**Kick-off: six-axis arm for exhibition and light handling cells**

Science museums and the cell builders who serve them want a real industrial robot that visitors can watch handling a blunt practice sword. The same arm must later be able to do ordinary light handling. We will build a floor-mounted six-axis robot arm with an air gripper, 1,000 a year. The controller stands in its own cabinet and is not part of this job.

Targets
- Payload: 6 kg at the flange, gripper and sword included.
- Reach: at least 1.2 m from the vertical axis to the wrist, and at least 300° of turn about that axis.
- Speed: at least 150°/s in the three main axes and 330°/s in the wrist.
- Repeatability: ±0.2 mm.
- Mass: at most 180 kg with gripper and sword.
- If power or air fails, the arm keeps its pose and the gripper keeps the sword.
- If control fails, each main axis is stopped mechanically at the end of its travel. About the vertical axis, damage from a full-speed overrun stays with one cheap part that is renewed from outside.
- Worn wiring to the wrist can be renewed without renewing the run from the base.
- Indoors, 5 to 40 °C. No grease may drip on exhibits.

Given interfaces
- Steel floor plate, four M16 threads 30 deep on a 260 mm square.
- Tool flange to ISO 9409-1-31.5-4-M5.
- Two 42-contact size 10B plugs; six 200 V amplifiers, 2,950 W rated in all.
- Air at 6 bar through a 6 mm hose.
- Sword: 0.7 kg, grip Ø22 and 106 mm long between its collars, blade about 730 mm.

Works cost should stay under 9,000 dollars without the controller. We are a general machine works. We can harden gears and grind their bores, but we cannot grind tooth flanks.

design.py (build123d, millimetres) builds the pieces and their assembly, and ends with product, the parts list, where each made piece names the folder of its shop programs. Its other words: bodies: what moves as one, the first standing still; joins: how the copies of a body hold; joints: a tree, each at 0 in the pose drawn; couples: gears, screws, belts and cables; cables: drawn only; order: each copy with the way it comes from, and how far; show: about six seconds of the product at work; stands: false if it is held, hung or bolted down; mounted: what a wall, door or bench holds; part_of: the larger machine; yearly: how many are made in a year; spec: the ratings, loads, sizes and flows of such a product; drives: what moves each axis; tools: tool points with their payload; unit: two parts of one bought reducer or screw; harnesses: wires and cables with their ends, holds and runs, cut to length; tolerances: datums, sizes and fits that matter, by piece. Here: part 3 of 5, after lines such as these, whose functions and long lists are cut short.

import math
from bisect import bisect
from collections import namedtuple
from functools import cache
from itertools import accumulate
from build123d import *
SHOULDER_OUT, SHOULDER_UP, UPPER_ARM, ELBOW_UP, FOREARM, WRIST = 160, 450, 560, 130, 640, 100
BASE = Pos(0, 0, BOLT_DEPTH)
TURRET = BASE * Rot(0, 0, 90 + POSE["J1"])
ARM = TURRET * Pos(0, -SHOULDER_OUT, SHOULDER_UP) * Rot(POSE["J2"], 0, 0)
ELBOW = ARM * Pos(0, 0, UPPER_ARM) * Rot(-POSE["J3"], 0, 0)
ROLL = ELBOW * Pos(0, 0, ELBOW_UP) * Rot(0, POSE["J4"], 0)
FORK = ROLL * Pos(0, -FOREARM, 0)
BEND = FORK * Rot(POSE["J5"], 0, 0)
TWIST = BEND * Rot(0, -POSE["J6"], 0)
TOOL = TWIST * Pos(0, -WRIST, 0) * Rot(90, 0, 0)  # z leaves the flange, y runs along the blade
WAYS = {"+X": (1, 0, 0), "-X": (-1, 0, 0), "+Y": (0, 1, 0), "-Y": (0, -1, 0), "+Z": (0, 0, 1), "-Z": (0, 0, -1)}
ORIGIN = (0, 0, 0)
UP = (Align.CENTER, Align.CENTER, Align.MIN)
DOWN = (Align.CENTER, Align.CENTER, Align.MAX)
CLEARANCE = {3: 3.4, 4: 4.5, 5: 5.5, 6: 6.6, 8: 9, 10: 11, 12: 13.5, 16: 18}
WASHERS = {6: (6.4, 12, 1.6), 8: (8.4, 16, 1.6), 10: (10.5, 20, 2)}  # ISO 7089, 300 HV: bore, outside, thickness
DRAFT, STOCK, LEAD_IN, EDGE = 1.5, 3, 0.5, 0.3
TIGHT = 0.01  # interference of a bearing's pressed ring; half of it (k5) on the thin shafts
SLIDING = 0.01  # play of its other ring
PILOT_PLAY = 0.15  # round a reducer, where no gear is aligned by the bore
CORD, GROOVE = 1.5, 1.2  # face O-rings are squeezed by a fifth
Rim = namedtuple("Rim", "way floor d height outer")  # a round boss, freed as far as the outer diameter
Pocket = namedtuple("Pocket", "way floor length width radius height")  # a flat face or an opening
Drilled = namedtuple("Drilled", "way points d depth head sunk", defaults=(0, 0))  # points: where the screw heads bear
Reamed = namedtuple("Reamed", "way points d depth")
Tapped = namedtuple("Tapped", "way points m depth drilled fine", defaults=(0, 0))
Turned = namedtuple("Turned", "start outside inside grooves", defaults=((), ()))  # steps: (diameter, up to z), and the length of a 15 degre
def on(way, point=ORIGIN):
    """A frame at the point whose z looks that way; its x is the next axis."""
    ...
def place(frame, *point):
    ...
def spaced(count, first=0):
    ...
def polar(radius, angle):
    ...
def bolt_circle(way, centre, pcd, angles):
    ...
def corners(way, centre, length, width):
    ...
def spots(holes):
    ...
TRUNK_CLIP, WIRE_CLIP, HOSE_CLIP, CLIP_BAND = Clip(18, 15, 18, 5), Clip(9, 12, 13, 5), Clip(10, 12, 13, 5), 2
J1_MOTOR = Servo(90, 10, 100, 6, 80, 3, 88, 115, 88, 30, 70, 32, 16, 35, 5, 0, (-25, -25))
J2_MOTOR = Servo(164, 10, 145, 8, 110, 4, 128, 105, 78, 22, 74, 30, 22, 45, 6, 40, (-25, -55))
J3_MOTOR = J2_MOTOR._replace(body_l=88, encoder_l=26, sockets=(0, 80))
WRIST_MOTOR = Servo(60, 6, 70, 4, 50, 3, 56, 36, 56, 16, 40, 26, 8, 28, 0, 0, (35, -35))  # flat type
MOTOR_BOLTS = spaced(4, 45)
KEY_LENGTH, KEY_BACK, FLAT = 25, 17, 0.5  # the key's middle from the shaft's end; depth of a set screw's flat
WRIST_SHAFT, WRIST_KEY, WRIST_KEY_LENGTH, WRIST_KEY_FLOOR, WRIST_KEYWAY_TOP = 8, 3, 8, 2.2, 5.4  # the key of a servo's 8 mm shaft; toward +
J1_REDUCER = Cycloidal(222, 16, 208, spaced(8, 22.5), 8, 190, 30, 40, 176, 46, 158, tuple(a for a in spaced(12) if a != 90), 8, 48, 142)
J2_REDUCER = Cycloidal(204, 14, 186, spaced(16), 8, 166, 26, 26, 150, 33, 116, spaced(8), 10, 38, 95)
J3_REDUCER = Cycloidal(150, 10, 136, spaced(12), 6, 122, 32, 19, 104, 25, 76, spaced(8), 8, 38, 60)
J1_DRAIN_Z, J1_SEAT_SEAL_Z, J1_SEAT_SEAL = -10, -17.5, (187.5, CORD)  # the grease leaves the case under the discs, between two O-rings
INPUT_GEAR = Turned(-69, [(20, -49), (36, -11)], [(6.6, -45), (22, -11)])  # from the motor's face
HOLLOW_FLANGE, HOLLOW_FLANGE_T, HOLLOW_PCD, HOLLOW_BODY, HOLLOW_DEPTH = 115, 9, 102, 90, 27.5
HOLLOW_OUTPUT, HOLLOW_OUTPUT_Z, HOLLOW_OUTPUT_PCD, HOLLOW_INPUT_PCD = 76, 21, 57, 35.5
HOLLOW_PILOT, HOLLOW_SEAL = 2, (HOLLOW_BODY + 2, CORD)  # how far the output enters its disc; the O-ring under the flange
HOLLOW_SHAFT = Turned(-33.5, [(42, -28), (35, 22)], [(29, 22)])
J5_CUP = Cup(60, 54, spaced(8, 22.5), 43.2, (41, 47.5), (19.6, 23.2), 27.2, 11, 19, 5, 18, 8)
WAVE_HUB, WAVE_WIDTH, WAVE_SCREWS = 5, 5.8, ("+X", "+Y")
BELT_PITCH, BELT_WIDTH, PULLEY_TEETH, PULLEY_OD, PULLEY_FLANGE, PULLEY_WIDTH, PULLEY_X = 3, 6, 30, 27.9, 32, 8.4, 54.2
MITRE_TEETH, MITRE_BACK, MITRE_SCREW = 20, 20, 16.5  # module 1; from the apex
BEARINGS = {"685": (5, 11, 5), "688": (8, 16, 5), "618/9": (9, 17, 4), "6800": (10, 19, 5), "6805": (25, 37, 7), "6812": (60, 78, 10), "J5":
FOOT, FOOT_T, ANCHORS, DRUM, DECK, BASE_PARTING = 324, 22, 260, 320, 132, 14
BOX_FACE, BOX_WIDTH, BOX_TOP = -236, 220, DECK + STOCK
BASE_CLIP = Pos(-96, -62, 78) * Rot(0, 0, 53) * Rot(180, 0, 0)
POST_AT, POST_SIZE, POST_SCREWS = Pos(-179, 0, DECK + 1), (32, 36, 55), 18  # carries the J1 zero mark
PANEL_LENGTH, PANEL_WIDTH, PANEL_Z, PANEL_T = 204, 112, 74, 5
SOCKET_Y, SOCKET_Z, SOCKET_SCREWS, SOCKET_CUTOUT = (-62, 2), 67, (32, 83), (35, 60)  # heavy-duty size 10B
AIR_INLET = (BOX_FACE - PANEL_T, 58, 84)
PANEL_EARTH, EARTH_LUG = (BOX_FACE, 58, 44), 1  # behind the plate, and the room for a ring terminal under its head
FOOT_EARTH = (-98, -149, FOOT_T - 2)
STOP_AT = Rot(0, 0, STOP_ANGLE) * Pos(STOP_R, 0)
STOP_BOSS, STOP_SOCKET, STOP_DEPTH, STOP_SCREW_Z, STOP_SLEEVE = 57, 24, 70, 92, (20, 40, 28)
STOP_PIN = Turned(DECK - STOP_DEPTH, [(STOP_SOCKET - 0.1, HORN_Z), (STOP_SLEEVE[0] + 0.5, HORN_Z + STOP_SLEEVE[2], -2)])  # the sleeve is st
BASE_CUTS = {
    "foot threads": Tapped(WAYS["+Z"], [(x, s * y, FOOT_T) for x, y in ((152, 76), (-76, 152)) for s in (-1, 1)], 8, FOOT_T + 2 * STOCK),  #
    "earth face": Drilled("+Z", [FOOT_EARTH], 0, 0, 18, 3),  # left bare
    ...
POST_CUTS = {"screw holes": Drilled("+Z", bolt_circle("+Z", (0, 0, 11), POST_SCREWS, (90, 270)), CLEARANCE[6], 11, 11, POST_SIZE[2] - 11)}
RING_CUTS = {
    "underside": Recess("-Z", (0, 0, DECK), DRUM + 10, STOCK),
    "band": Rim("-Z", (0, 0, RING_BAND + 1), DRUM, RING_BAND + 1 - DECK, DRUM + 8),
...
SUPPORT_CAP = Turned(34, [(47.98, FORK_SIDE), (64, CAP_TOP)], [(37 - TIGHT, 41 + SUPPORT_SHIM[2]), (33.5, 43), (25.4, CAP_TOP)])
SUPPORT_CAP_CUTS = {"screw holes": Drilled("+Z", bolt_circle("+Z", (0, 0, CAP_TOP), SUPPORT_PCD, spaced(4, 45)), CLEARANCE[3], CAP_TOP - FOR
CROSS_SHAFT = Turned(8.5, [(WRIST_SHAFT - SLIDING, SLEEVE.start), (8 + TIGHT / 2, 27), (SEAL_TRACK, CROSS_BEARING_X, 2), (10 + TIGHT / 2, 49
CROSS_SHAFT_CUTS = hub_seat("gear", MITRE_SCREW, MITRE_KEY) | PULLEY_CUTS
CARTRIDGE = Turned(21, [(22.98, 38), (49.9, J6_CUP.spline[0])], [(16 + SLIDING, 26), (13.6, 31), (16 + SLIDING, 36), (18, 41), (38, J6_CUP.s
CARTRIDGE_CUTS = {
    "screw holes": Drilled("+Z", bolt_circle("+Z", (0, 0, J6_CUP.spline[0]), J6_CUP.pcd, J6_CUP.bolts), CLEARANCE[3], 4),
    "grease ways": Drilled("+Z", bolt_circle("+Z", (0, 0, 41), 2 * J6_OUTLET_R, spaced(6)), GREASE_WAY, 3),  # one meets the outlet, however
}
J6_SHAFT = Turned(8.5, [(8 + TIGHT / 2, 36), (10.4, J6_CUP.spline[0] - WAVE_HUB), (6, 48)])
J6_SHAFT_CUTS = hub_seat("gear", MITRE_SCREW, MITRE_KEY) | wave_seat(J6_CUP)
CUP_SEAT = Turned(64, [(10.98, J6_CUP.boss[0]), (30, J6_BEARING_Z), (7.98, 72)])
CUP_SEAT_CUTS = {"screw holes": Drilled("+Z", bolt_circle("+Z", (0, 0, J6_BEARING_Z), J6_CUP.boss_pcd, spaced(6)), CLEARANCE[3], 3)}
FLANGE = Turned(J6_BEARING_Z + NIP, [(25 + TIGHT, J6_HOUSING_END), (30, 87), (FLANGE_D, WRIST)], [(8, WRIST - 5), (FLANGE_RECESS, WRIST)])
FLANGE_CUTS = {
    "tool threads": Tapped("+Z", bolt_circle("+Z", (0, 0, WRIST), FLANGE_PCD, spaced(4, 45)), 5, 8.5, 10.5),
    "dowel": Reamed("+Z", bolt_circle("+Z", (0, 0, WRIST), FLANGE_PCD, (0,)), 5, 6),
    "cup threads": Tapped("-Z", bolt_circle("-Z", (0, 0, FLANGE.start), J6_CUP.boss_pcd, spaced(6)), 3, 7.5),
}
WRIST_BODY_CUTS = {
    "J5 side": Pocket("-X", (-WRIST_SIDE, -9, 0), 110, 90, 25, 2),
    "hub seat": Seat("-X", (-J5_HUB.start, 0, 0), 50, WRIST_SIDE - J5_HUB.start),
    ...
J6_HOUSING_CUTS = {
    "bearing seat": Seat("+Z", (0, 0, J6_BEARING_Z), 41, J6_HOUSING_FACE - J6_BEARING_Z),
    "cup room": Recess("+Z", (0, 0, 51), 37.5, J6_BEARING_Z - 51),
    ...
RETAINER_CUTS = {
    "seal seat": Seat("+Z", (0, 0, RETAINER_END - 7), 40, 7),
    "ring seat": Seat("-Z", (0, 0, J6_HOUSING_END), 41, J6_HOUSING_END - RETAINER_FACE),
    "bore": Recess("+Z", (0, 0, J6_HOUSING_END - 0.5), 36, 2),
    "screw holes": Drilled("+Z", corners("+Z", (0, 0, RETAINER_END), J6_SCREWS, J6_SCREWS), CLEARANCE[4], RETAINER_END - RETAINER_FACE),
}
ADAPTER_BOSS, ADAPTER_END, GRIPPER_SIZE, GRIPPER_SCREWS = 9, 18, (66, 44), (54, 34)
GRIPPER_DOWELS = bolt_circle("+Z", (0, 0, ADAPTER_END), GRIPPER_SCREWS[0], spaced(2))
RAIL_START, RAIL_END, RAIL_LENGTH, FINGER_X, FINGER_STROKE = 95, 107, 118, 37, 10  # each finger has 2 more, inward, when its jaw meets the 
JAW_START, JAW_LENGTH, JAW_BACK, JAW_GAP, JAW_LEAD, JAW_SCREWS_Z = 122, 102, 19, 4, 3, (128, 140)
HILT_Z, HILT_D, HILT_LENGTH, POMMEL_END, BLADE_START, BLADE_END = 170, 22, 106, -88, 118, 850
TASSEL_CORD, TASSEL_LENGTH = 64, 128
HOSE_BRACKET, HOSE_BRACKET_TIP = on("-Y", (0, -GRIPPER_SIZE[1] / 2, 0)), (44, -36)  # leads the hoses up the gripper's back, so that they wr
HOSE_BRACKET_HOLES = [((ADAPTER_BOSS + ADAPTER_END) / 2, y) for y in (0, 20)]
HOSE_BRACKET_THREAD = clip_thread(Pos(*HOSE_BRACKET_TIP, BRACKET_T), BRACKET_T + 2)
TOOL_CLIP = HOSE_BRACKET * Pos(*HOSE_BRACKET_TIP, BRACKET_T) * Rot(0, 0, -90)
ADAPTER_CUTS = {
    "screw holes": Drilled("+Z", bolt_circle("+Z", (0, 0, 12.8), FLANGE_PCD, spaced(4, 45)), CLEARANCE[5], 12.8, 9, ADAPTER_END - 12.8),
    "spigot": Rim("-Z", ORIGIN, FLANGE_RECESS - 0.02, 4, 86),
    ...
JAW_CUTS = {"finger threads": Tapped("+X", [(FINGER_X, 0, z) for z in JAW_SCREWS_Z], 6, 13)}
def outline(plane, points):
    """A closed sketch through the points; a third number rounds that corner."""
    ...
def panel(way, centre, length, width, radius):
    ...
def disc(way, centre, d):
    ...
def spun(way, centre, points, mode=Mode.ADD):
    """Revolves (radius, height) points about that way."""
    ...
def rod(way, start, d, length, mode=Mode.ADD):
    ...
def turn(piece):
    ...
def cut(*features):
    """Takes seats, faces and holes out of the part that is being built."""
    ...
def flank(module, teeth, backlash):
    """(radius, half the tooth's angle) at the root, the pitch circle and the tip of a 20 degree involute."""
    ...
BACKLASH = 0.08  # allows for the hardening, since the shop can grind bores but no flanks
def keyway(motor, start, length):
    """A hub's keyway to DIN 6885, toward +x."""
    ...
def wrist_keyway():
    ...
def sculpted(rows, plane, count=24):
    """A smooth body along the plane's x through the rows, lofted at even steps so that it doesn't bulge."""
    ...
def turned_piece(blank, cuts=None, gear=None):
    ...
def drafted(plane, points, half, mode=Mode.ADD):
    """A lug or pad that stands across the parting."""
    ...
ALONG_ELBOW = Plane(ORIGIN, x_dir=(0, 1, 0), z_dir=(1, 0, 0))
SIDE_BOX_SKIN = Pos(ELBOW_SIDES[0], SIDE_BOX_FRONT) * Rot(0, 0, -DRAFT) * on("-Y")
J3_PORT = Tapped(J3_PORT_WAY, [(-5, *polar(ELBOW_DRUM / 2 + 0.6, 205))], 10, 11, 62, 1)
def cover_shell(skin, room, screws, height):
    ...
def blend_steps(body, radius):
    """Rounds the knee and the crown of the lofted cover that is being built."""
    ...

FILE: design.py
def gear_case_casting():
    back, front = -ELBOW_FRONT, -NOSE_END + STOCK
    with BuildPart() as case:
        spun("-Y", roll_axis(0), [(0, back - STOCK), (NOSE_ROOT / 2, back - STOCK), (NOSE / 2, front - 10, 8), (NOSE / 2 - 3.5, front), (55.5, front),
                                  (54.3, -J4_SEAT + STOCK), (42.3, -J4_SEAT + STOCK), (41.2, -J4_SEAT - 26), (0, -J4_SEAT - 26)])
        extrude(panel("-Y", NOSE_PAD, *NOSE_PAD_SIZE, 3), 53, taper=DRAFT)  # pad of the hoses' clip
        extrude(panel("-Y", (NOSE / 2 - 2, ELBOW_FRONT + STOCK, ELBOW_UP), 54, 23, 5), front - back + STOCK, taper=DRAFT)  # lug of the J4 zero mark
        spun("-Y", roll_axis(0), [(0, back - STOCK), (23, back - STOCK), (24.5, back + 30), (0, back + 30)], Mode.SUBTRACT)
    return case.part


def make_j4_gear_case():
    with BuildPart() as case:
        add(gear_case_casting())
        cut(*GEAR_CASE_CUTS.values())
    return case.part


def j4_plate_corners(room=0):
    """Cut off beside the motor, where the round gear case ends."""
    u, low, high = J4_PLATE_SIZE[0] / 2 + room, J4_PLATE_MIDDLE - J4_PLATE_SIZE[1] / 2 - room, J4_PLATE_MIDDLE + J4_PLATE_SIZE[1] / 2 + room
    half = [(u, low), (u, high - J4_PLATE_CHAMFER - room / 2), (u - J4_PLATE_CHAMFER - room / 2, high)]
    return [(x, y, J4_PLATE_CORNER) for x, y in half + [(-x, y) for x, y in half[::-1]]]


def j4_plate_outline(room=0):
    return outline(Plane.XY, j4_plate_corners(room))


def make_j4_motor_plate():
    with BuildPart() as plate:
        extrude(j4_plate_outline(), J4_PLATE_T)
        cut(*J4_PLATE_CUTS.values())
    return plate.part

GASKET_HOLES = [((0, 0), 36), ((0, J4_OFFSET), J4_PINION_ROOM), *[(at, 5.5) for at in J4_PLATE_SCREWS + J4_PLATE_DOWELS]]


def make_j4_gasket():
    with BuildPart() as gasket:
        extrude(j4_plate_outline(), GASKET_T)
        for at, d in GASKET_HOLES:
            with Locations(at):
                Hole(d / 2)
    return gasket.part


def make_j4_gear():
    return turned_piece(J4_GEAR_BLANK, J4_GEAR_CUTS, J4_GEAR)


def make_j4_pinion():
    with BuildPart() as pinion:
        add(turned_piece(J4_PINION_BLANK, J4_PINION_CUTS, J4_PINION))
        wrist_keyway()
    return pinion.part


def make_j4_disc():
    return turned_piece(J4_DISC, J4_DISC_CUTS)


def make_j4_tube():
    return turned_piece(J4_TUBE)


def make_clip_bracket():
    t = BRACKET_T
    with BuildPart() as bracket:
        extrude(outline(Plane.XZ, [(0, 0, 2 * t), (BRACKET_FOOT, 0), (BRACKET_FOOT, t), (t, t, t), (t, BRACKET_LEG), (0, BRACKET_LEG)]), BRACKET_WIDTH / 2, both=True)
        with Locations((0, 0, BRACKET_LEG)):
            Box(t, *BRACKET_TAB, align=(Align.MIN, Align.MIN, Align.MAX))
        cut(*BRACKET_CUTS.values())
    return bracket.part


# ---------------------------------------------------------------- forearm
def fork_outline(plane, radius, end, corner):
    """Round about the bend axis, square with round corners toward the elbow."""
    with BuildSketch(plane) as sketch:
        with BuildLine():
            FilletPolyline((0, radius), (end, radius), (end, -radius), (0, -radius), radius=corner)
            ThreePointArc((0, -radius), (-radius, 0), (0, radius))
        make_face()
    return sketch.sketch


# along the neck, half its height, half its width, fullness
NECK_ROWS = [(296, 41.5, 46, 6), (314, 41.5, 46, 5), (338, 40.5, 43, 3), (360, 40, 40, 2), (380, 40, 40, 2)]


@cache
def forearm_skin():
    front, back = FORK_ROOT - ROOT_T - 3, FORK_ROOT + 4
    with BuildPart() as skin:
        rod("+Y", (0, front - 1, 0), J4_DISC.outside[0][0], back - front + 2)
        drafted(Plane.YZ, [(front, -70), (back, -70), (back, 70), (front, 70)], 60, Mode.INTERSECT)
        extrude(fork_outline(Plane.YZ, FORK_R + 1.2, FORK_END + 1.2, 16), FORK_SIDE + 2.5, both=True, taper=DRAFT)
        add(sculpted([(y, -z, z, -x, x, n, n, 0) for y, z, x, n in NECK_ROWS], ALONG_ELBOW, 10))
        extrude(panel("-X", (0, -42, 1), 18, 34, 4), FORK_SIDE - 1, taper=DRAFT)  # lug of the J5 zero mark
        for _, y, z in FOREARM_CLIPS.values():  # pads of the hoses' clips
            extrude(panel("-X", (0, y, z + STOCK - 6), 22, 12, 3), FORK_SIDE - 1, taper=DRAFT)
    return skin.part


@cache
def forearm_room():
    with BuildPart() as room:
        extrude(panel("+Y", (0, FORK_THROAT + 8, 0), 74, 56, 6), 182)
        loft([panel("+Y", (0, 302, 0), 74, 56, 6), panel("+Y", (0, 345, 0), 66, 66, 32)])
        rod("+Y", (0, 330, 0), 67, FORK_ROOT + 6 - 330)
    return room.part


def fork_gap():
    with BuildPart() as gap:
        extrude(panel("+Z", (0, (FORK_THROAT - 72.5) / 2, -50), FORK_GAP - 5, FORK_THROAT + 67.5, 10), 100)
    return gap.part


def make_forearm():
    with BuildPart() as forearm:
        add(forearm_skin())
        add(forearm_room(), mode=Mode.SUBTRACT)
        cut(*FOREARM_CUTS.values())
    return forearm.part


def fork_cover_body(wall):
    with BuildPart() as body:
        loft([fork_outline(Plane.XY.offset(z - wall * k / 2), FORK_R - step - wall, FORK_END - step / 2 - wall, 15 - wall)
              for k, (z, step) in enumerate(FORK_COVER_ROWS)], ruled=True)
        blend_steps(body, COVER_BLEND - wall)
    return body.part


def fork_cover_shell():
    return cover_shell(fork_cover_body(0), fork_cover_body(COVER_WALL), FORK_COVER_SCREWS, FORK_COVER_ROWS[-1][0])


def make_fork_cover():
    outside, hollow = fork_cover_shell()
    with BuildPart() as cover:
        add(outside)
        add(hollow, mode=Mode.SUBTRACT)
    return cover.part


MOTOR_PLATE_CUTS = {"motor threads": Tapped(WAYS["+Z"], bolt_circle("+Z", (0, 0, PLATE_T), WRIST_MOTOR.pcd, MOTOR_BOLTS), 4, PLATE_T + 2)}


def motor_plate_blank():
    with BuildSketch() as blank:
        RectangleRounded(*PLATE_SIZE, 6)
        Circle(WRIST_MOTOR.spigot / 2 + 0.2, mode=Mode.SUBTRACT)
        with GridLocations(*PLATE_SCREWS, 2, 2):
            SlotCenterToCenter(3, CLEARANCE[4], mode=Mode.SUBTRACT)  # the belt is tensioned in these
    return blank.sketch


def make_wrist_motor_plate():
    with BuildPart() as plate:
        extrude(motor_plate_blank(), PLATE_T)
        cut(*MOTOR_PLATE_CUTS.values())
    return plate.part


# ---------------------------------------------------------------- wrist
def wrist_casting():
    half = WRIST_SIDE + 2
    with BuildPart() as body:
        extrude(disc("+X", ORIGIN, BARREL + 2), half, both=True, taper=2)
        extrude(panel("+X", (0, -22, 0), 40, WRIST_WAIST, 3), half, both=True, taper=2)
        extrude(panel("+X", (0, -WRIST_FACE + 6, 0), 18, J6_SQUARE + 2, 3), half, both=True, taper=2)
        extrude(panel("+X", (0, 2, 24), 28, 18, 3), half, both=True, taper=2)  # pad of the grease plug
    return body.part


def make_wrist_body():
    with BuildPart() as body:
        add(wrist_casting())
        cut(*WRIST_BODY_CUTS.values())
    return body.part


def make_j5_hub():
    return turned_piece(J5_HUB, J5_HUB_CUTS)


def make_clamp_ring():
    return turned_piece(CLAMP_RING, CLAMP_RING_CUTS)


def make_j5_cap():
    return turned_piece(J5_CAP, J5_CAP_CUTS)


def make_j5_shaft():
    return turned_piece(J5_SHAFT, J5_SHAFT_CUTS)


def make_cross_sleeve():
    return turned_piece(SLEEVE, SLEEVE_CUTS)


def make_support_cap():
    return turned_piece(SUPPORT_CAP, SUPPORT_CAP_CUTS)


def make_cross_shaft():
    return turned_piece(CROSS_SHAFT, CROSS_SHAFT_CUTS)


def make_j6_cartridge():
    return turned_piece(CARTRIDGE, CARTRIDGE_CUTS)


def make_j6_shaft():
    return turned_piece(J6_SHAFT, J6_SHAFT_CUTS)


def make_cup_seat():
    return turned_piece(CUP_SEAT, CUP_SEAT_CUTS)


def make_tool_flange():
    return turned_piece(FLANGE, FLANGE_CUTS)


def j6_outline(z):
    with BuildSketch(Plane.XY.offset(z)) as sketch:
        Rectangle(J6_SQUARE, 2 * WRIST_SIDE)
        chamfer(sketch.vertices(), J6_CORNER)
    return sketch.sketch


def make_j6_housing():
    with BuildPart() as housing:
        extrude(j6_outline(WRIST_FACE), J6_HOUSING_FACE - WRIST_FACE)
        cut(*J6_HOUSING_CUTS.values())
    return housing.part


def make_j6_retainer():
    with BuildPart() as retainer:
        extrude(j6_outline(RETAINER_FACE), RETAINER_END - RETAINER_FACE)
        cut(*RETAINER_CUTS.values())
    return retainer.part


# ---------------------------------------------------------------- tool
def adapter_outline():
    return panel("+Z", (0, 0, -4), *GRIPPER_SIZE, 3)


def make_tool_adapter():
    with BuildPart() as adapter:
        extrude(adapter_outline(), ADAPTER_END + 4)
        cut(*ADAPTER_CUTS.values())
    return adapter.part


def hose_bracket_blank():
    (x, low), (_, high) = HOSE_BRACKET_HOLES
    tip_x, tip_y = HOSE_BRACKET_TIP
    with BuildSketch() as blank:
        add(outline(Plane.XY, [(x - 6, high + 6, 5), (x - 6, low - 5, 5), (tip_x - 4, tip_y - 7, 5), (tip_x + 8, tip_y - 7, 5), (tip_x + 8, tip_y + 20, 5), (x + 4, high + 6, 5)]))
        with Locations(*HOSE_BRACKET_HOLES):
            Circle(CLEARANCE[4] / 2, mode=Mode.SUBTRACT)
    return blank.sketch


def make_hose_bracket():
    with BuildPart() as bracket:
        extrude(hose_bracket_blank(), BRACKET_T)
        cut(HOSE_BRACKET_THREAD)
    return bracket.part


JAW_BAR, JAW_ARM, JAW_BLOCK = 26, 20, 24
VEE_TIP = HILT_D / 2 * math.sqrt(2)  # a 90 degree vee touches the hilt on both flanks
VEE_FLOOR = 12
JAW_CUTS["back of the bar"] = Pocket("+X", (JAW_BACK, 0, JAW_START + JAW_BLOCK + 24), JAW_LENGTH + 24, 48, 10, FINGER_X - JAW_BACK)


def jaw_outline():
    bar, arm, low, high = JAW_LENGTH / 2, JAW_ARM / 2, HILT_Z - JAW_BAR / 2, HILT_Z + JAW_BAR / 2
    return outline(Plane.YZ.offset(JAW_GAP), [(-arm, JAW_START, 2), (arm, JAW_START, 2), (arm, low, 9), (bar, low, 2), (bar, high, 2), (-bar, high, 2), (-bar, low, 2), (-arm, low, 9)])


def make_jaw():
    mouth, floor = VEE_TIP - JAW_GAP, VEE_TIP - VEE_FLOOR
    with BuildPart() as jaw:
        extrude(jaw_outline(), FINGER_X - JAW_GAP, dir=(1, 0, 0))
        vee = [(JAW_GAP, HILT_Z - mouth), (VEE_FLOOR, HILT_Z - floor), (VEE_TIP, HILT_Z - floor), (VEE_TIP, HILT_Z + floor), (VEE_FLOOR, HILT_Z + floor), (JAW_GAP, HILT_Z + mouth)]
        extrude(outline(Plane.XZ, vee), JAW_LENGTH, both=True, mode=Mode.SUBTRACT)
        for s in (-1, 1):  # lead-ins for the hilt's collars
            end = s * JAW_LENGTH / 2
            extrude(outline(Plane.XY.offset(HILT_Z), [(JAW_GAP, end), (JAW_GAP + JAW_LEAD, end), (JAW_GAP, end - s * JAW_LEAD)]), JAW_BAR, both=True, mode=Mode.SUBTRACT)
        cut(*JAW_CUTS.values())
    return jaw.part


# ---------------------------------------------------------------- standard parts
CAP_HEAD = {3: 5.5, 4: 7, 5: 8.5, 6: 10, 8: 13, 10: 16, 12: 18, 16: 24}
HEX_KEY = {3: 2.5, 4: 3, 5: 4, 6: 5, 8: 6, 10: 8, 12: 10, 16: 14}


def hexagon(z, flats):
    with BuildSketch(Plane.XY.offset(z)) as sketch:
        RegularPolygon(flats / 2, 6, major_radius=False)
    return sketch.sketch


@cache
def make_screw(standard, m, length):
    with BuildPart() as screw:
        Cylinder(m / 2, length, align=DOWN)
        if standard == "ISO4762":
            Cylinder(CAP_HEAD[m] / 2, m, align=UP)
            extrude(hexagon(m, HEX_KEY[m]), -0.55 * m, mode=Mode.SUBTRACT)
        elif standard == "ISO7380":
            Cone(0.95 * m, 0.45 * m, 0.55 * m, align=UP)
        else:
            extrude(hexagon(0, m / 2), -m / 2, mode=Mode.SUBTRACT)
    return screw.part


@cache
def make_washer(bore, d, height):
    with BuildPart() as washer:
        Cylinder(d / 2, height, align=UP)
        Hole(bore / 2)
    return washer.part


@cache
def make_inner_ring(size):
    bore, d, width = BEARINGS[size]
    return turned_piece(Turned(0, [(bore + 0.32 * (d - bore), width)], [(bore, width)]))


@cache
def make_outer_ring(size):
    """With the rolling elements and seals, which reach to the inner ring."""
    bore, d, width = BEARINGS[size]
    inner, race = bore / 2 + 0.16 * (d - bore) + 0.05, d / 2 - 0.15 * (d - bore)
    with BuildPart() as ring:
        spun("+Z", ORIGIN, [(inner, EDGE), (race, EDGE), (race, 0), (d / 2, 0, EDGE), (d / 2, width, EDGE), (race, width), (race, width - EDGE), (inner, width - EDGE)])
    return ring.part


@cache
def make_o_ring(bore, cord):
    with BuildPart() as ring:
        Torus((bore + cord) / 2, cord / 2)
    return ring.part


def make_lip_seal(shaft, d, width):
    r, wall = shaft / 2, 0.12 * (d - shaft)
    with BuildPart() as seal:
        spun("+Z", ORIGIN, [(d / 2 - wall, 0), (d / 2 - EDGE, 0), (d / 2, 1), (d / 2, width), (r + 0.8 * wall, width), (r, 2 * wall), (r, 1.3 * wall),
                            (r + 0.7 * wall, 0.7 * wall), (r + 1.8 * wall, 0.7 * wall), (r + 1.8 * wall, width - 1.25 * wall), (d / 2 - wall, width - 1.25 * wall)])
    return seal.part


@cache
def make_dowel(d, length):
    return turned_piece(Turned(0, [(d, length)]))


def key_shape(motor):
    with BuildSketch(Plane(on("+X", (motor.shaft / 2 - motor.key / 2 - 0.5, 0, KEY_BACK - motor.shaft_l)))) as shape:
        SlotOverall(KEY_LENGTH, motor.key, rotation=90)
    return shape.sketch


def make_key(motor):
    with BuildPart() as key:
        extrude(key_shape(motor), motor.key)
    return key.part


@cache
def make_wrist_key(length):
    with BuildPart() as key:
        extrude(panel("+Z", ORIGIN, length, WRIST_KEY, WRIST_KEY / 2), WRIST_KEY)
    return key.part


@cache
def buffer_layer(buffer, start, end, hole):
    with BuildPart() as layer:
        extrude(panel("+Z", (0, 0, start), buffer.length, buffer.width, 2), end - start)
        with GridLocations(buffer.pitch, 0, 2, 1):
            Hole(hole / 2)
    return layer.part


def make_buffer(buffer):
    return buffer_layer(buffer, BUFFER_PLATE, buffer.height, 10)


def make_buffer_core(buffer):
    return buffer_layer(buffer, 0, BUFFER_PLATE, CLEARANCE[5])


def make_front_buffer():
    with BuildPart() as pad:
        extrude(panel("+Z", (0, 0, BUFFER_PLATE), J2_BUFFER.length, J2_BUFFER.width, 2), J2_BUFFER.height - BUFFER_PLATE)
    return pad.part


def make_front_buffer_core():
    with BuildPart() as core:
        extrude(panel("+Z", ORIGIN, J2_BUFFER.length, J2_BUFFER.width, 2), BUFFER_PLATE)
        for point in BUFFER_THREADS.points:
            rod("+Z", point, BUFFER_BUSH, BUFFER_BUSH_LENGTH)
        cut(BUFFER_THREADS)
    return core.part


@cache
def make_cable_bush(seat):
    """Sits in a tube that lies below z = 0."""
    r, wall = seat / 2, 1.5
    with BuildPart() as bush:
        spun("+Z", ORIGIN, [(r - wall, -12, 1), (r - EDGE, -12), (r, -11), (r, 0), (1.1 * r, 0), (1.1 * r, 0.2 * r, 0.03 * r), (r - wall, 0.2 * r, 0.13 * r)])
    return bush.part


# ---------------------------------------------------------------- servo motors: the flange's face is z = 0, the shaft looks toward -z
SOCKET_RISE = 8


def motor_outlets(motor):
    """Frames at the mouths of the power and the encoder socket: round ones on the large motors, latched headers on the small."""
    heights = motor.body_l + motor.brake_l / 2, motor.body_l + motor.brake_l + (motor.encoder_l / 2 if motor.key else 5.5)
    rise = SOCKET_RISE if motor.key else 1
    return [Rot(0, 0, a) * on("+X", (d / 2 + rise, 0, z)) for a, d, z in zip(motor.sockets, (motor.brake, motor.encoder), heights)]


def motor_socket(motor, n, d, bore, depth, header):
    with Locations(motor_outlets(motor)[n]):
        if motor.key:
            Cylinder(d / 2, SOCKET_RISE + 6, align=DOWN)
            Cylinder(bore / 2, depth, align=DOWN, mode=Mode.SUBTRACT)
            Cylinder(bore / 2 - 1.5, depth, align=DOWN)  # contact insert
        else:
            Box(header + 2, 9.2, 7, align=DOWN)
            Box(header, 7.2, 6.2, align=DOWN, mode=Mode.SUBTRACT)


@cache
def make_motor(motor):
    """Flange, frame and stator."""
    with BuildPart() as frame:
        Cylinder(motor.body / 2, motor.body_l, align=UP)
        if motor.fins:
            Cylinder(motor.flange / 2, motor.flange_t, align=UP)
            with BuildSketch() as fins:
                with Locations(*[Rot(0, 0, a) * Pos((motor.body + motor.flange) / 4 - 0.6, 0) for a in spaced(motor.fins) if a not in MOTOR_BOLTS]):
                    Rectangle((motor.flange - motor.body) / 2 + 1, 3)
            extrude(fins.sketch, motor.body_l - 2)
            for point in bolt_circle("+Z", (0, 0, motor.body_l), motor.body - 14, MOTOR_BOLTS):  # heads of the tie bolts
                rod("+Z", point, 9, 5)
        else:
            extrude(panel("+Z", ORIGIN, motor.flange, motor.flange, motor.screw + 2), motor.flange_t)
        turn(Turned(-motor.spigot_h, [(motor.spigot - 0.02, 1)]))
        cut(Drilled("+Z", bolt_circle("+Z", (0, 0, motor.flange_t), motor.pcd, MOTOR_BOLTS), CLEARANCE[motor.screw], motor.flange_t))
        rod("+Z", (0, 0, -motor.spigot_h), motor.shaft + 0.1, motor.body_l + motor.spigot_h, Mode.SUBTRACT)
        rod("+Z", (0, 0, -motor.spigot_h), motor.shaft + motor.key + 0.1, motor.spigot_h + 1, Mode.SUBTRACT)
        rod("+Z", (0, 0, motor.flange_t + 2), 0.55 * motor.body + 1, motor.body_l - 2 * motor.flange_t - 2, Mode.SUBTRACT)
    return frame.part


@cache
def make_rotor(motor, flat_z=0, key_z=None):
    with BuildPart() as rotor:
        turn(Turned(-motor.shaft_l, [(motor.shaft, motor.body_l + motor.brake_l + 6)]))
        rod("+Z", (0, 0, motor.flange_t + 2.2), 0.55 * motor.body, motor.body_l - 2 * motor.flange_t - 2.4)
        if motor.key:
            rod("+Z", (0, 0, -motor.spigot_h - 1), motor.shaft + motor.key, motor.spigot_h + 1)  # the shoulder that a pinion is drawn against
            extrude(key_shape(motor), motor.key, mode=Mode.SUBTRACT)
            rod("+Z", (0, 0, -motor.shaft_l), 6, 19, Mode.SUBTRACT)
        else:
            flat, keyway = hub_seat("hub", flat_z, key_z).values()
            cut(flat, keyway._replace(way="-Y", floor=(0, -WRIST_KEY_FLOOR, keyway.floor[2])))
    return rotor.part


@cache
def make_brake(motor):
    with BuildPart() as brake:
        turn(Turned(motor.body_l, [(motor.brake, motor.body_l + motor.brake_l)], [(motor.shaft + 0.4, motor.body_l + motor.brake_l)]))
        motor_socket(motor, 0, 19, 15, 10, 10.2)
    return brake.part


@cache
def make_encoder(motor):
    start = motor.body_l + motor.brake_l
    with BuildPart() as encoder:
        with BuildSketch(Plane.XY.offset(start)) as cap:
            Rectangle(motor.encoder, motor.encoder, rotation=motor.sockets[1])
            chamfer(cap.vertices(), motor.encoder / 4)
        extrude(amount=motor.encoder_l)
        chamfer(encoder.edges().group_by(Axis.Z)[-1], 2)
        rod("+Z", (0, 0, start), motor.shaft + 0.4, 7, Mode.SUBTRACT)
        motor_socket(motor, 1, 16, 11, 9, 13.2)
    return encoder.part


# ---------------------------------------------------------------- reducers and their drive parts
def output_seal(reducer):
    """Bore and cord of the O-ring in the output's face, which lies inside the bolt circle."""
    return reducer.seal, CORD


def case_seal(reducer):
    return reducer.body + 2, CORD


def seal_groove(bore, cord, z, way):
    middle = (bore + cord) / 2
    spun(way, (0, 0, z), [(middle - 0.68 * cord, 0), (middle + 0.68 * cord, 0), (middle + 0.68 * cord, GROOVE), (middle - 0.68 * cord, GROOVE)], Mode.SUBTRACT)


SEAL_SINK = GROOVE - CORD / 2  # the middle of the cord below the face


def make_reducer_case(r):
    with BuildPart() as case:
        turn(Turned(1 - r.below, [(r.body - 0.03, 0), (r.flange, r.flange_t), (r.body, r.above)], [(r.output + 0.2, -8), (r.output + 6.2, 8), (r.output + 0.2, r.above)]))
        cut(Drilled("+Z", bolt_circle("+Z", (0, 0, r.flange_t), r.pcd, r.bolts), CLEARANCE[r.screw], r.flange_t))
        seal_groove(*case_seal(r), 0, "+Z")
        if r is J1_REDUCER:
            rod("-Y", (0, 0, J1_DRAIN_Z), 6, r.body, Mode.SUBTRACT)
            cut(Rim("+Z", (0, 0, J1_SEAT_SEAL_Z - 1), r.body + PILOT_PLAY - 2 * GROOVE, 2, r.flange))
    return case.part


def output_threads(r):
    if r is J1_REDUCER:
        return Tapped("-Z", bolt_circle("-Z", (0, 0, -r.below), J1_TUBE_PCD, spaced(4, 45)), 4, 10)
    return Tapped("+Z", bolt_circle("+Z", (0, 0, r.output_z), r.output_pcd, r.output_bolts), r.output_screw, 18)


def make_reducer_carrier(r):
    seat = J1_BEARINGS_Z[0] - DECK
    bore = [(r.bore, seat - 2), (72, seat), (78 + SLIDING, seat + 10), (82, r.output_z)] if r is J1_REDUCER else [(r.bore, r.output_z)]
    with BuildPart() as carrier:
        turn(Turned(-r.below, [(r.output, -7.9), (r.output + 6, 7.9), (r.output - 0.03, r.output_z)], bore))
        cut(output_threads(r))
        seal_groove(*output_seal(r), r.output_z, "-Z")
        if r is J1_REDUCER:
            cut(Drilled("+Z", bolt_circle("+Z", (0, 0, r.output_z), r.output_pcd, r.output_bolts), CLEARANCE[r.output_screw], r.output_z + r.below))
    return carrier.part


J1_INPUT_THREADS = Tapped("+Z", bolt_circle("+Z", (0, 0, J1_GEAR.start), J1_GEAR_PCD, spaced(6)), 5, 11, 11.5)


def make_j1_input():
    return turned_piece(J1_INPUT, {"gear threads": J1_INPUT_THREADS})


@cache
def make_input_gear():
    with BuildPart() as gear:
        turn(INPUT_GEAR)
        keyway(J2_MOTOR, -44, 33)
    return gear.part


HOLLOW_OUTPUT_THREADS = Tapped("+Z", bolt_circle("+Z", (0, 0, HOLLOW_OUTPUT_Z), HOLLOW_OUTPUT_PCD, spaced(12)), 4, 7.5)
HOLLOW_INPUT_THREADS = Tapped("-Z", bolt_circle("-Z", (0, 0, HOLLOW_SHAFT.start), HOLLOW_INPUT_PCD, spaced(6)), 3, 5.1, 5.1)


def make_hollow_housing():
    with BuildPart() as housing:
        top = HOLLOW_OUTPUT_Z - HOLLOW_PILOT - 1
        turn(Turned(-HOLLOW_DEPTH, [(HOLLOW_BODY - 0.02, 0), (HOLLOW_FLANGE, HOLLOW_FLANGE_T), (HOLLOW_BODY, top)], [(35.3, 2), (HOLLOW_OUTPUT + 0.3, top)]))
        cut(Drilled("+Z", bolt_circle("+Z", (0, 0, HOLLOW_FLANGE_T), HOLLOW_PCD, spaced(12)), CLEARANCE[4], HOLLOW_FLANGE_T))
        seal_groove(*HOLLOW_SEAL, 0, "+Z")
    return housing.part


def make_hollow_output():
    return turned_piece(Turned(2.2, [(HOLLOW_OUTPUT - 0.02, HOLLOW_OUTPUT_Z)], [(35.3, HOLLOW_OUTPUT_Z)]), {"threads": HOLLOW_OUTPUT_THREADS})


def make_hollow_input():
    return turned_piece(HOLLOW_SHAFT, {"threads": HOLLOW_INPUT_THREADS})

J5_SPLINE_THREADS = Tapped("+Z", bolt_circle("+Z", (0, 0, J5_CUP.spline[1]), J5_CUP.pcd, J5_CUP.bolts), 3, 6.5)


def make_circular_spline(cup):
    low, high = cup.spline
    holes = J5_SPLINE_THREADS if cup is J5_CUP else Drilled("+Z", bolt_circle("+Z", (0, 0, high), cup.pcd, cup.bolts), 3.5, high - low)
    return turned_piece(Turned(low, [(cup.od - 0.02, high)], [(cup.teeth_d + 0.1, high)]), {"holes": holes})


def make_flexspline(cup):
    (face, back), r, boss = cup.boss, cup.teeth_d / 2 - 0.15, cup.boss_d / 2
    s = 1 if back > face else -1
    mouth = cup.spline[s > 0]
    with BuildPart() as spline:
        spun("+Z", ORIGIN, [(cup.bore / 2, face), (boss, face), (boss, face + s * 0.5), (r, face + s * 0.5, 2), (r, mouth), (r - 0.6, mouth),
                            (r - 0.6, face + s * 1.1, 1.4), (boss, face + s * 1.1), (boss, back), (cup.bore / 2, back)])
        with PolarLocations(cup.boss_pcd / 2, 6):
            Cylinder(cup.boss_screw / 2 + 0.25, 200, mode=Mode.SUBTRACT)
    return spline.part


def wave_threads(cup):
    z = cup.spline[0] - WAVE_HUB / 2
    return [Tapped(way, [place(on(way, (0, 0, z)), 0, 0, cup.hub / 2)], 3, (cup.hub - cup.shaft) / 2 + 0.5, cup.hub / 2) for way in WAVE_SCREWS]


def make_wave_generator(cup):
    low, high, balls = cup.spline[0], cup.spline[0] + WAVE_WIDTH, 0.41 * cup.teeth_d
    with BuildPart() as plug:
        turn(Turned(low - WAVE_HUB, [(cup.hub, low), (cup.teeth_d - 1.8, high)], [(cup.shaft, high)]))
        spun("+Z", ORIGIN, [(balls - 1.2, high), (balls + 1.2, high), (balls + 1.2, high - 1), (balls - 1.2, high - 1)], Mode.SUBTRACT)  # the thin bearing's cage
        cut(*wave_threads(cup))
    return plug.part


def pulley_thread(screw_x):
    return Tapped("+X", [(PULLEY_OD / 2, 0, screw_x - PULLEY_X)], 3, PULLEY_OD / 2 - 3.5, PULLEY_OD / 2)


@cache
def make_pulley(flanges, screw_x, recess=None):
    with BuildPart() as pulley:
        with BuildSketch():
            Circle(PULLEY_OD / 2)
            with PolarLocations(PULLEY_OD / 2 - 0.25, PULLEY_TEETH):
                Circle(1.05, mode=Mode.SUBTRACT)
        extrude(amount=PULLEY_WIDTH)
        for z in (0, PULLEY_WIDTH - 0.8)[:flanges]:
            rod("+Z", (0, 0, z), PULLEY_FLANGE, 0.8)
        Hole(4 + TIGHT)
        wrist_keyway()
        cut(pulley_thread(screw_x))
        if recess:
            rod("+Z", ORIGIN, *recess, Mode.SUBTRACT)
    return pulley.part


def make_belt(centres):
    """Round two like pulleys, at the origin and at x = centres."""
    r = PULLEY_TEETH * BELT_PITCH / (2 * math.pi)
    half = centres + math.pi * r

    def point(s, out):
        back, s = divmod(s, half)
        x, y = (s, r + out) if s < centres else (centres + (r + out) * math.sin((s - centres) / r), (r + out) * math.cos((s - centres) / r))
        return (centres - x, -y) if back else (x, y)

    tooth = ((-0.95, -0.38), (-0.4, -1.5), (0.4, -1.5), (0.95, -0.38))
    with BuildPart() as belt:
        with BuildSketch():
            with Locations((centres / 2, 0)):
                SlotCenterToCenter(centres, 2 * r + 1.6)
            add(Face(Wire.make_polygon([point((k + 0.5) * BELT_PITCH + u, h) for k in range(round(2 * half / BELT_PITCH)) for u, h in tooth][::-1])), mode=Mode.SUBTRACT)
        extrude(amount=BELT_WIDTH)
    return belt.part


MITRE_THREAD = Tapped("+X", [(8, 0, MITRE_SCREW)], 3, 4.5, 8)


@cache
def make_mitre_gear():
    """Module 1; the pitch cone's apex is the origin."""
    cone, lean, small = MITRE_TEETH / math.sqrt(2), math.sqrt(0.5), 0.72
    side = [polar(r, a) for r, a in flank(1, MITRE_TEETH * math.sqrt(2), BACKLASH)]
    side.insert(0, (side[0][0] - 0.4, side[0][1]))
    heel = [Vector((cone + (r - cone)) * lean, t, (cone - (r - cone)) * lean) for r, t in side + [(r, -t) for r, t in side[::-1]]]
    tooth = Solid.make_loft([Wire.make_polygon([p * f for p in heel]) for f in (small, 0.995)], True)
    root = (cone - 1.25) * lean, (cone + 1.25) * lean
    with BuildPart() as gear:
        spun("+Z", ORIGIN, [(4 + TIGHT, root[1] * (small - 0.01)), tuple(v * (small - 0.01) for v in root), root, (8, root[0] + root[1] - 8), (8, MITRE_BACK), (4 + TIGHT, MITRE_BACK)])
        with PolarLocations(0, MITRE_TEETH):
            add(tooth)
        wrist_keyway()
        cut(MITRE_THREAD)
    return gear.part


# ---------------------------------------------------------------- connectors and what holds the wiring
SOCKET_HEIGHT, SOCKET_BACK, HOOD_LENGTH, HOOD_GLAND, HOOD_DROP = 18, 16, 58, 24, 16


@cache
def make_base_socket():
    with BuildPart() as socket:
        extrude(panel("+Z", ORIGIN, 43, SOCKET_SCREWS[1] + 10, 4), 5)
        extrude(panel("+Z", ORIGIN, 43, 69, 5), SOCKET_HEIGHT)
        extrude(panel("-Z", ORIGIN, 34, 58, 3), SOCKET_BACK)
        for s in (-1, 1):  # latches
            extrude(outline(Plane.YZ.offset(s * 23), [(-18, 6, 3), (18, 6, 3), (18, 20, 3), (7, 40, 3), (-7, 40, 3), (-18, 20, 3)]), 1.5, both=True)
        cut(Drilled("+Z", corners("+Z", (0, 0, 5), *SOCKET_SCREWS), CLEARANCE[4], 5))
        rod("+X", (-30, 0, 31), 6, 60, Mode.SUBTRACT)
    return socket.part


@cache
def make_base_hood():
    top = SOCKET_HEIGHT + HOOD_LENGTH
    with BuildPart() as hood:
        extrude(outline(Plane.YZ, [(-36, SOCKET_HEIGHT), (36, SOCKET_HEIGHT), (36, top, 5), (-8, top, 5), (-36, top - 16, 8)]), 21.4, both=True)
        extrude(Pos(0, HOOD_DROP) * hexagon(top, 30), 9)
        rod("+Z", (0, HOOD_DROP, top), 27, HOOD_GLAND)
        rod("+X", (-22.1, 0, 31), 5.8, 44.2)  # pegs of the latches
        for way, s in (("-X", -1), ("+X", 1)):
            extrude(panel(way, (s * 21.4, 0, top - 19), 8, 30, 2), 2, taper=20)  # grip rib
    return hood.part


@cache
def make_bulkhead(thread, neck, d, length, bore, mouth, mouth_depth):
    """A fitting with its thread below z = 0."""
    with BuildPart() as fitting:
        spun("+Z", ORIGIN, [(bore / 2, -neck), (thread / 2, -neck), (thread / 2, 0), (d / 2, 0), (d / 2, length, 1), (mouth / 2, length),
                            (mouth / 2, length - mouth_depth), (bore / 2, length - mouth_depth)])
    return fitting.part


def make_lock_nut(thread, flats, height):
    with BuildPart() as nut:
        extrude(hexagon(0, flats), height)
        Hole(thread / 2)
    return nut.part


SIGNAL_SOCKET_LENGTH, SIGNAL_PLUG_LENGTH = 16, 46


def make_signal_plug():
    return turned_piece(Turned(-8, [(12, 0), (22, 14), (17, 22), (20, 36), (15, SIGNAL_PLUG_LENGTH)]))


@cache
def make_p_clip(d, width, ear, screw):
    """The screw stands at the origin, the loop lies toward -x."""
    with BuildPart() as clip:
        with BuildSketch(Plane.XZ):
            with Locations((-ear, 0)):
                Rectangle(ear + screw, CLIP_BAND, align=(Align.MIN, Align.MIN))
            with Locations((-ear, d / 2 + CLIP_BAND)):
                Circle(d / 2 + CLIP_BAND - 0.2)
                Circle(d / 2, mode=Mode.SUBTRACT)
        extrude(amount=width / 2, both=True)
        rod("+Z", ORIGIN, CLEARANCE[screw], CLIP_BAND, Mode.SUBTRACT)
    return clip.part


def make_tie_mount():
    with BuildPart() as mount:
        Box(19, 19, 1.5, align=UP)
        Box(9, 9, 5, align=UP)
        with Locations((0, 0, 1.5)):
            Box(5, 9, 2, align=UP, mode=Mode.SUBTRACT)
    return mount.part


VALVE_PORTS = [(x, -VALVE_SIZE[1] / 2 - 12, 10) for x in (12, 24)]


def make_valve():
    length, width, height = VALVE_SIZE
    with BuildPart() as valve:
        extrude(panel("+Z", ORIGIN, length - 2, width - 2, 5), height - 16)
        extrude(panel("+Z", (0, 0, height - 16), length, width, 6), 16)
        fillet(valve.edges().group_by(Axis.Z)[-1], 3)
        extrude(panel("+Z", ORIGIN, 20, VALVE_EARS + 12, 4), 3)
        cut(Drilled("+Z", bolt_circle("+Z", (0, 0, 3), VALVE_EARS, (90, 270)), CLEARANCE[4], 3))
        for port in VALVE_PORTS:
            rod("+Y", port, 10, 14)
        rod("-Z", ORIGIN, 12, 10)
    return valve.part


# ---------------------------------------------------------------- gripper and sword
GRIPPER_GRIP = 32
GRIPPER_HOLES = Drilled("+Z", corners("+Z", (0, 0, ADAPTER_END + GRIPPER_GRIP), *GRIPPER_SCREWS), CLEARANCE[4], GRIPPER_GRIP, 7.5, RAIL_START - ADAPTER_END - GRIPPER_GRIP)
ELBOW_FITTINGS = [Pos(x, -GRIPPER_SIZE[1] / 2 - 7, 88) * Rot(0, 180, 0) for x in (7, 22)]  # push-in, turned toward the clip
GRIPPER_PORTS = [place(fitting, 0, 0, 12) for fitting in ELBOW_FITTINGS]
SLOT_X, SWITCH_SIZE = 14, (3, 4, 24)
SWITCH_AT = Pos(-SLOT_X, (GRIPPER_SIZE[1] - SWITCH_SIZE[1]) / 2, 34)


def make_gripper():
    width, depth = GRIPPER_SIZE
    with BuildPart() as gripper:
        extrude(panel("+Z", (0, 0, ADAPTER_END), width, depth, 2), RAIL_START - ADAPTER_END)
        with Locations(*[(x, s * depth / 2, ADAPTER_END) for x in (-SLOT_X, SLOT_X) for s in (-1, 1)]):  # switch slots
            Box(SWITCH_SIZE[0], 2 * SWITCH_SIZE[1], RAIL_START - ADAPTER_END, align=UP, mode=Mode.SUBTRACT)
        with Locations((0, 0, RAIL_START)):
            Box(RAIL_LENGTH, 26, RAIL_END - RAIL_START, align=UP)
        with Locations((0, 0, RAIL_START + 3)):  # the guide of the fingers
            Box(RAIL_LENGTH - 2, 18.2, 5.1, align=UP, mode=Mode.SUBTRACT)
            Box(RAIL_LENGTH - 2, 12.2, 10, align=UP, mode=Mode.SUBTRACT)
        cut(GRIPPER_HOLES, Drilled("+Y", [(s * 23, depth / 2, 60) for s in (-1, 1)], 6.6, depth), Drilled("+Y", [(21, depth / 2, 82)], 5, 3))
        d = SMALL_DOWEL[0]  # it is located by a round and an oblong pin hole
        cut(Reamed("-Z", GRIPPER_DOWELS[:1], d, 6), Pocket("+Z", GRIPPER_DOWELS[1], d + 1, d, d / 2, 6))
        for fitting in ELBOW_FITTINGS:
            rod("+Y", place(fitting, 0, -5.5, 0), 11, 13)
            with Locations(fitting):
                Cylinder(4.5, 12, align=UP)
    return gripper.part


def make_switch():
    with BuildPart() as switch:
        Box(*SWITCH_SIZE, align=UP)
    return switch.part


FINGER_T = 12


@cache
def make_finger():
    with BuildPart() as finger:
        with Locations((RAIL_LENGTH / 2 - 1 - FINGER_STROKE - 11, 0, RAIL_START + 3.1)):
            Box(22, 18, 4.9, align=UP)
            Box(22, 12, 10, align=UP)
        with Locations((FINGER_X + 4, 0, RAIL_END + 0.2)):
            Box(30, 24, JAW_START - RAIL_END - 0.2, align=UP)
        with Locations((FINGER_X + FINGER_T / 2, 0, JAW_START)):
            Box(FINGER_T, 20, 25, align=UP)
        cut(Drilled("+X", [(FINGER_X + FINGER_T, 0, z) for z in JAW_SCREWS_Z], CLEARANCE[6], FINGER_T))
    return finger.part


def make_sword_hilt():
    end = HILT_LENGTH / 2
    with BuildPart() as hilt:
        spun("+Z", ORIGIN, [(0, POMMEL_END), (10, POMMEL_END, 5), (15, -end - 12, 8), (14, -end), (HILT_D / 2, -end), (HILT_D / 2, end), (14, end), (14, end + 10), (0, end + 10)])
    return hilt.part


def make_sword_guard():
    start = HILT_LENGTH / 2 + 10
    wing = [(14, start), (21, start + 14, 8), (38, start + 22, 6), (36, BLADE_START + 4, 4), (21, BLADE_START - 10, 4), (15, BLADE_START)]
    with BuildPart() as guard:
        extrude(outline(Plane.XZ, wing + [(-x, *rest) for x, *rest in wing[::-1]]), 16, both=True)
        with BuildSketch():
            Ellipse(41, 14)
        extrude(amount=200, mode=Mode.INTERSECT)
    return guard.part


def make_sword_blade():
    rows = ((BLADE_START, 14, 4.5), (BLADE_END - 45, 10, 3), (BLADE_END, 2, 1))
    with BuildPart() as blade:
        loft([outline(Plane.XY.offset(z), [(w, -0.6), (w, 0.6), (0, t), (-w, 0.6), (-w, -0.6), (0, -t)]) for z, w, t in rows], ruled=True)
    return blade.part


def make_tassel():
    with BuildPart() as tassel:
        spun("-Z", ORIGIN, [(0, 0), (3, 0), (5, 8, 4), (3.5, 16), (7, 24, 10), (13, TASSEL_LENGTH), (0, TASSEL_LENGTH)])
    return tassel.part


# ---------------------------------------------------------------- where the units sit
J1_CASE_AT, J1_CARRIER_AT = BASE * Pos(0, 0, DECK), TURRET * Pos(0, 0, DECK)
J1_MOTOR_AT = TURRET * Pos(0, J1_OFFSET, TURRET_PAD)
J1_PINION_AT = TURRET * Pos(0, J1_OFFSET, 0) * Rot(0, 0, 180 / J1_PINION.teeth)
J1_ROTOR_AT = J1_PINION_AT * Pos(0, 0, TURRET_PAD)
J2_CASE_AT, J2_CARRIER_AT, J2_MOTOR_AT = TURRET * on("-X", shoulder(J2_SEAT)), ARM * on("-X", (J2_SEAT, 0, 0)), TURRET * on("+X", shoulder(J2_MOTOR_FACE))
J3_CASE_AT, J3_CARRIER_AT, J3_MOTOR_AT = ELBOW * on("-X", (J3_SEAT, 0, 0)), ARM * on("-X", (J3_SEAT, 0, UPPER_ARM)), ELBOW * on("+X", (J3_MOTOR_FACE, 0, 0))
J4_FIXED, J4_TURNING = ELBOW * on("-Y", roll_axis(0)), ROLL * on("-Y")
J4_UNIT_AT, J4_PLATE = J4_FIXED * Pos(0, 0, -J4_SEAT), ELBOW * J4_PLATE_AT
J4_MOTOR_AT = J4_PLATE * Pos(0, J4_OFFSET, J4_PLATE_T)
J4_PINION_AT = ELBOW * on("-Y", (J4_OFFSET, 0, ELBOW_UP))
LEFT, RIGHT, WRIST_LEFT, WRIST_RIGHT = FORK * on("-X"), FORK * on("+X"), BEND * on("-X"), BEND * on("+X")
J5_MOTOR_AXIS, J6_MOTOR_AXIS = LEFT * Pos(MOTOR_Y["-X"], 0), RIGHT * Pos(MOTOR_Y["+X"], 0)
PLATES_AT = [axis * Pos(0, 0, PLATE_FACE) for axis in (J5_MOTOR_AXIS, J6_MOTOR_AXIS)]
WRIST_MOTORS_AT = [plate * on("-Z") for plate in PLATES_AT]
PULLEYS_AT = [axis * Pos(0, 0, PULLEY_X) for axis in (J5_MOTOR_AXIS, J6_MOTOR_AXIS, LEFT, RIGHT)]
FORK_COVERS_AT = [side * Pos(0, 0, FORK_SIDE) for side in (LEFT, RIGHT)]
J6_FIXED, J6_TURNING = BEND * on("-Y"), TWIST * on("-Y")
J6_INPUT_AT = J6_FIXED * Rot(0, 0, 180 / MITRE_TEETH)
SMALL_BEARINGS_AT = [RIGHT * Pos(0, 0, 21), J6_FIXED * Pos(0, 0, 21), J6_FIXED * Pos(0, 0, 31)]
BRACKET_AT, J1_GUARD_AT = J4_TURNING * DISC_BRACKET, TURRET * Pos(0, 0, TURRET_PAD)
J1_BUSHES_AT, J4_BUSHES_AT = ([frame * on("-Z", (0, 0, tube.start)), frame * Pos(0, 0, tube.outside[-1][1])] for frame, tube in ((TURRET, J1_TUBE), (J4_TURNING, J4_TUBE)))
WRIST_KEYS_AT = [frame * on("+Y", (0, WRIST_KEY_FLOOR, z)) for frame, z in (
    *[(axis, PULLEY_MIDDLE) for axis in (J5_MOTOR_AXIS, J6_MOTOR_AXIS)], (RIGHT, MITRE_KEY), (J6_INPUT_AT, MITRE_KEY), (J4_PINION_AT, J4_PINION_KEY))]
PULLEY_KEYS_AT = [side * on("+Y", (0, WRIST_KEY_FLOOR, PULLEY_KEY)) for side in (LEFT, RIGHT)]
SOCKETS_AT = [BASE * on("-X", (BOX_FACE - PANEL_T, y, SOCKET_Z)) for y in SOCKET_Y]
AIR_INLET_AT = BASE * on("-X", AIR_INLET)
EARTHS_AT = [BASE * on("+X", PANEL_EARTH), FORK * spots(FOREARM_CUTS["earth thread"])[0], BASE * Pos(FOOT_EARTH)]
J2_BUFFERS_AT, J3_BUFFERS_AT = ([ARM * seat for seat in seats] for seats in BUFFER_SEATS.values())
BUFFERS = dict(zip((("J2 front", 1), ("J2 rear", 1), ("J3", 1), ("J3", 2)), J2_BUFFERS_AT + J3_BUFFERS_AT))
CLIP_AT = ARM * spots(ARM_CUTS["clip thread"])[0]
LEAD_CLIP_AT = ELBOW * on("+Y", LEAD_CLIP)
TRUNK_CLIPS_AT, WIRE_CLIPS_AT = [BASE * BASE_CLIP, TURRET * TURRET_CLIP], [ELBOW * ELBOW_CLIP, BRACKET_AT * BRACKET_CLIP]
HOSE_CLIPS_AT = [ELBOW * NOSE_CLIP, *[FORK * Pos(at) for at in FOREARM_CLIPS.values()], TOOL * TOOL_CLIP]
GLANDS_AT = [TURRET * on(HOOD_WAY, HOOD), ELBOW * ELBOW_GLAND_AT]
SIGNAL_AT = ELBOW * on("-X", SIGNAL_SOCKET)
TIE_MOUNTS_AT = [ELBOW * on("-X", (ELBOW_SIDES[0], -64, 98)) * Rot(0, 0, -30), ELBOW * SIDE_BOX_SKIN * Pos(128, 36)]
PLUGS_AT = [frame * spots(port)[0] * Pos(0, 0, -0.5) for frame, port in (
    (TURRET, TURRET_CUTS["J1 grease port"]), (TURRET, TURRET_CUTS["J2 grease port"]), (ARM, ARM_CUTS["J2 grease drain"]), (ARM, ARM_CUTS["J3 grease drain"]), (ELBOW, J3_PORT),
    (BASE, BASE_CUTS["J1 grease drain"]), (ELBOW, GEAR_CASE_CUTS["grease vent"]), (ELBOW, GEAR_CASE_CUTS["grease port"]))]
FINGERS_AT = [TOOL, TOOL * Rot(0, 0, 180)]
SWORD = TOOL * on("+Y", (0, 0, HILT_Z))
POMMEL = place(SWORD, 0, 0, POMMEL_END)
TASSEL_AT = Pos(POMMEL) * Pos(0, 0, -TASSEL_CORD)

Screws = namedtuple("Screws", "body m length places standard", defaults=("ISO4762",))


def over(frame, holes, grip=0):
    return [frame * at * Pos(0, 0, grip) for at in spots(holes)]


def round_of(frame, z, pcd, angles):
    return [frame * Pos(*polar(pcd / 2, a), z) for a in angles]


def flange_screws(frame, unit, angles=MOTOR_BOLTS):
    return round_of(frame, unit.flange_t, unit.pcd, angles)


def buffer_screws(buffer, frames, length):
    return Screws("arm", 5, length, [frame * Pos(s * buffer.pitch / 2, 0, BUFFER_PLATE) for frame in frames for s in (-1, 1)], "ISO7380")


def clip_screw(body, *frames, length=10):
    return Screws(body, 5, length, [frame * Pos(0, 0, CLIP_BAND) for frame in frames])


def set_screw(body, frame, shaft, z, length, ways=("+X",)):
    return Screws(body, 3, length, [frame * on(way, (0, 0, z)) * Pos(0, 0, shaft / 2 - FLAT + length) for way in ways], "ISO4026")


# Screws of drives, links and stops are of class 12.9; these and all set screws go in with thread locker, the grease plugs with sealant.
# The faces under the J4 disc, the J5 hub and the J6 housing are closed on liquid gasket.
SCREWS = {
    "Floor bolt": Screws("base", 16, 50, over(BASE, BASE_CUTS["anchor holes"], 3)),
    "Zero post screw": Screws("base", 6, 20, over(BASE * POST_AT, POST_CUTS["screw holes"])),
    "Ring screw": Screws("base", 6, 20, over(BASE, RING_CUTS["screw holes"])),
    "Connector plate screw": Screws("base", 5, 12, over(BASE, BASE_CUTS["panel threads"], PANEL_T)),
    "Socket screw": Screws("base", 4, 10, [at * Pos(p) for at in SOCKETS_AT for p in corners("+Z", (0, 0, 5), *SOCKET_SCREWS)]),
    "Foot earth screw": Screws("base", 8, 12, [EARTHS_AT[2] * Pos(0, 0, EARTH_LUG)]),
    "Plate earth screw": Screws("base", 4, 6, [EARTHS_AT[0] * Pos(0, 0, EARTH_LUG)]),
    "Forearm earth screw": Screws("forearm", 4, 8, [EARTHS_AT[1] * Pos(0, 0, EARTH_LUG)]),
    "Stop pin screw": Screws("base", 8, 12, [BASE * STOP_AT * on("+X", (STOP_PIN.outside[0][0] / 2 + 12, 0, STOP_SCREW_Z))], "ISO4026"),
    "Box screw": Screws("base", 5, 6, over(BASE, BASE_CUTS["box thread"])),
    "Base floor screw": Screws("base", 4, 10, over(BASE, BASE_CUTS["floor threads"], LID_T), "ISO7380"),
    "Base clip screw": clip_screw("base", TRUNK_CLIPS_AT[0]),
    "J1 case screw": Screws("base", 8, 35, flange_screws(J1_CASE_AT, J1_REDUCER, J1_REDUCER.bolts)),
    "J1 output screw": Screws("turret", 8, 90, [at * on("-Z") for at in round_of(J1_CARRIER_AT, -J1_REDUCER.below, J1_REDUCER.output_pcd, J1_REDUCER.output_bolts)]),
    "J1 tube screw": Screws("turret", 4, 12, over(TURRET, J1_TUBE_CUTS["screw holes"])),
    "J1 gear screw": Screws("J1 input", 5, 16, over(TURRET, J1_GEAR_CUTS["screw holes"])),
    "J1 pinion screw": Screws("J1 rotor", 6, 20, [J1_PINION_AT * on("-Z", (0, 0, J1_PINION.start - END_WASHER[2]))], "ISO7380"),
    "J1 motor screw": Screws("turret", 6, 20, flange_screws(J1_MOTOR_AT, J1_MOTOR)),
    "Turret clip screw": clip_screw("turret", TRUNK_CLIPS_AT[1]),
    "J1 guard screw": Screws("turret", 4, 6, [J1_GUARD_AT * on("+X", (J1_TUBE.outside[-1][0] / 2 + 6, 0, J1_GUARD_SCREW))], "ISO4026"),
    "Board screw": Screws("turret", 3, 8, over(TURRET, TURRET_CUTS["board threads"], BOARD_T)),
    "Upper lid screw": Screws("turret", 5, 10, over(TURRET, TURRET_CUTS["upper lid threads"], LID_T)),
    "Lower lid screw": Screws("turret", 5, 10, over(TURRET, TURRET_CUTS["lower lid threads"], LID_T), "ISO7380"),
    "J2 case screw": Screws("turret", 8, 25, flange_screws(J2_CASE_AT, J2_REDUCER, J2_REDUCER.bolts)),
    "J2 input screw": Screws("J2 rotor", 6, 40, [J2_MOTOR_AT * on("-Z", (0, 0, INPUT_GEAR.start))]),
    "J2 motor screw": Screws("turret", 8, 20, flange_screws(J2_MOTOR_AT, J2_MOTOR)),
    "J2 buffer screw": buffer_screws(J2_BUFFER, J2_BUFFERS_AT[1:], 25),
    "J2 output screw": Screws("arm", 10, 40, over(ARM, ARM_CUTS["J2 screw holes"], WASHERS[10][2])),
    "J3 output screw": Screws("arm", 8, 30, over(ARM, ARM_CUTS["J3 screw holes"], WASHERS[8][2])),
    "Conduit clip screw": Screws("arm", 6, 10, over(ARM, ARM_CUTS["clip thread"], CLIP_BAND)),
    "Arm cover screw": Screws("arm", 4, 10, over(ARM, ARM_CUTS["cover threads"], LID_T), "ISO7380"),
    "J3 case screw": Screws("elbow", 6, 25, flange_screws(J3_CASE_AT, J3_REDUCER, J3_REDUCER.bolts)),
    "J3 input screw": Screws("J3 rotor", 6, 40, [J3_MOTOR_AT * on("-Z", (0, 0, INPUT_GEAR.start))]),
    "J3 motor screw": Screws("elbow", 8, 25, flange_screws(J3_MOTOR_AT, J3_MOTOR)),
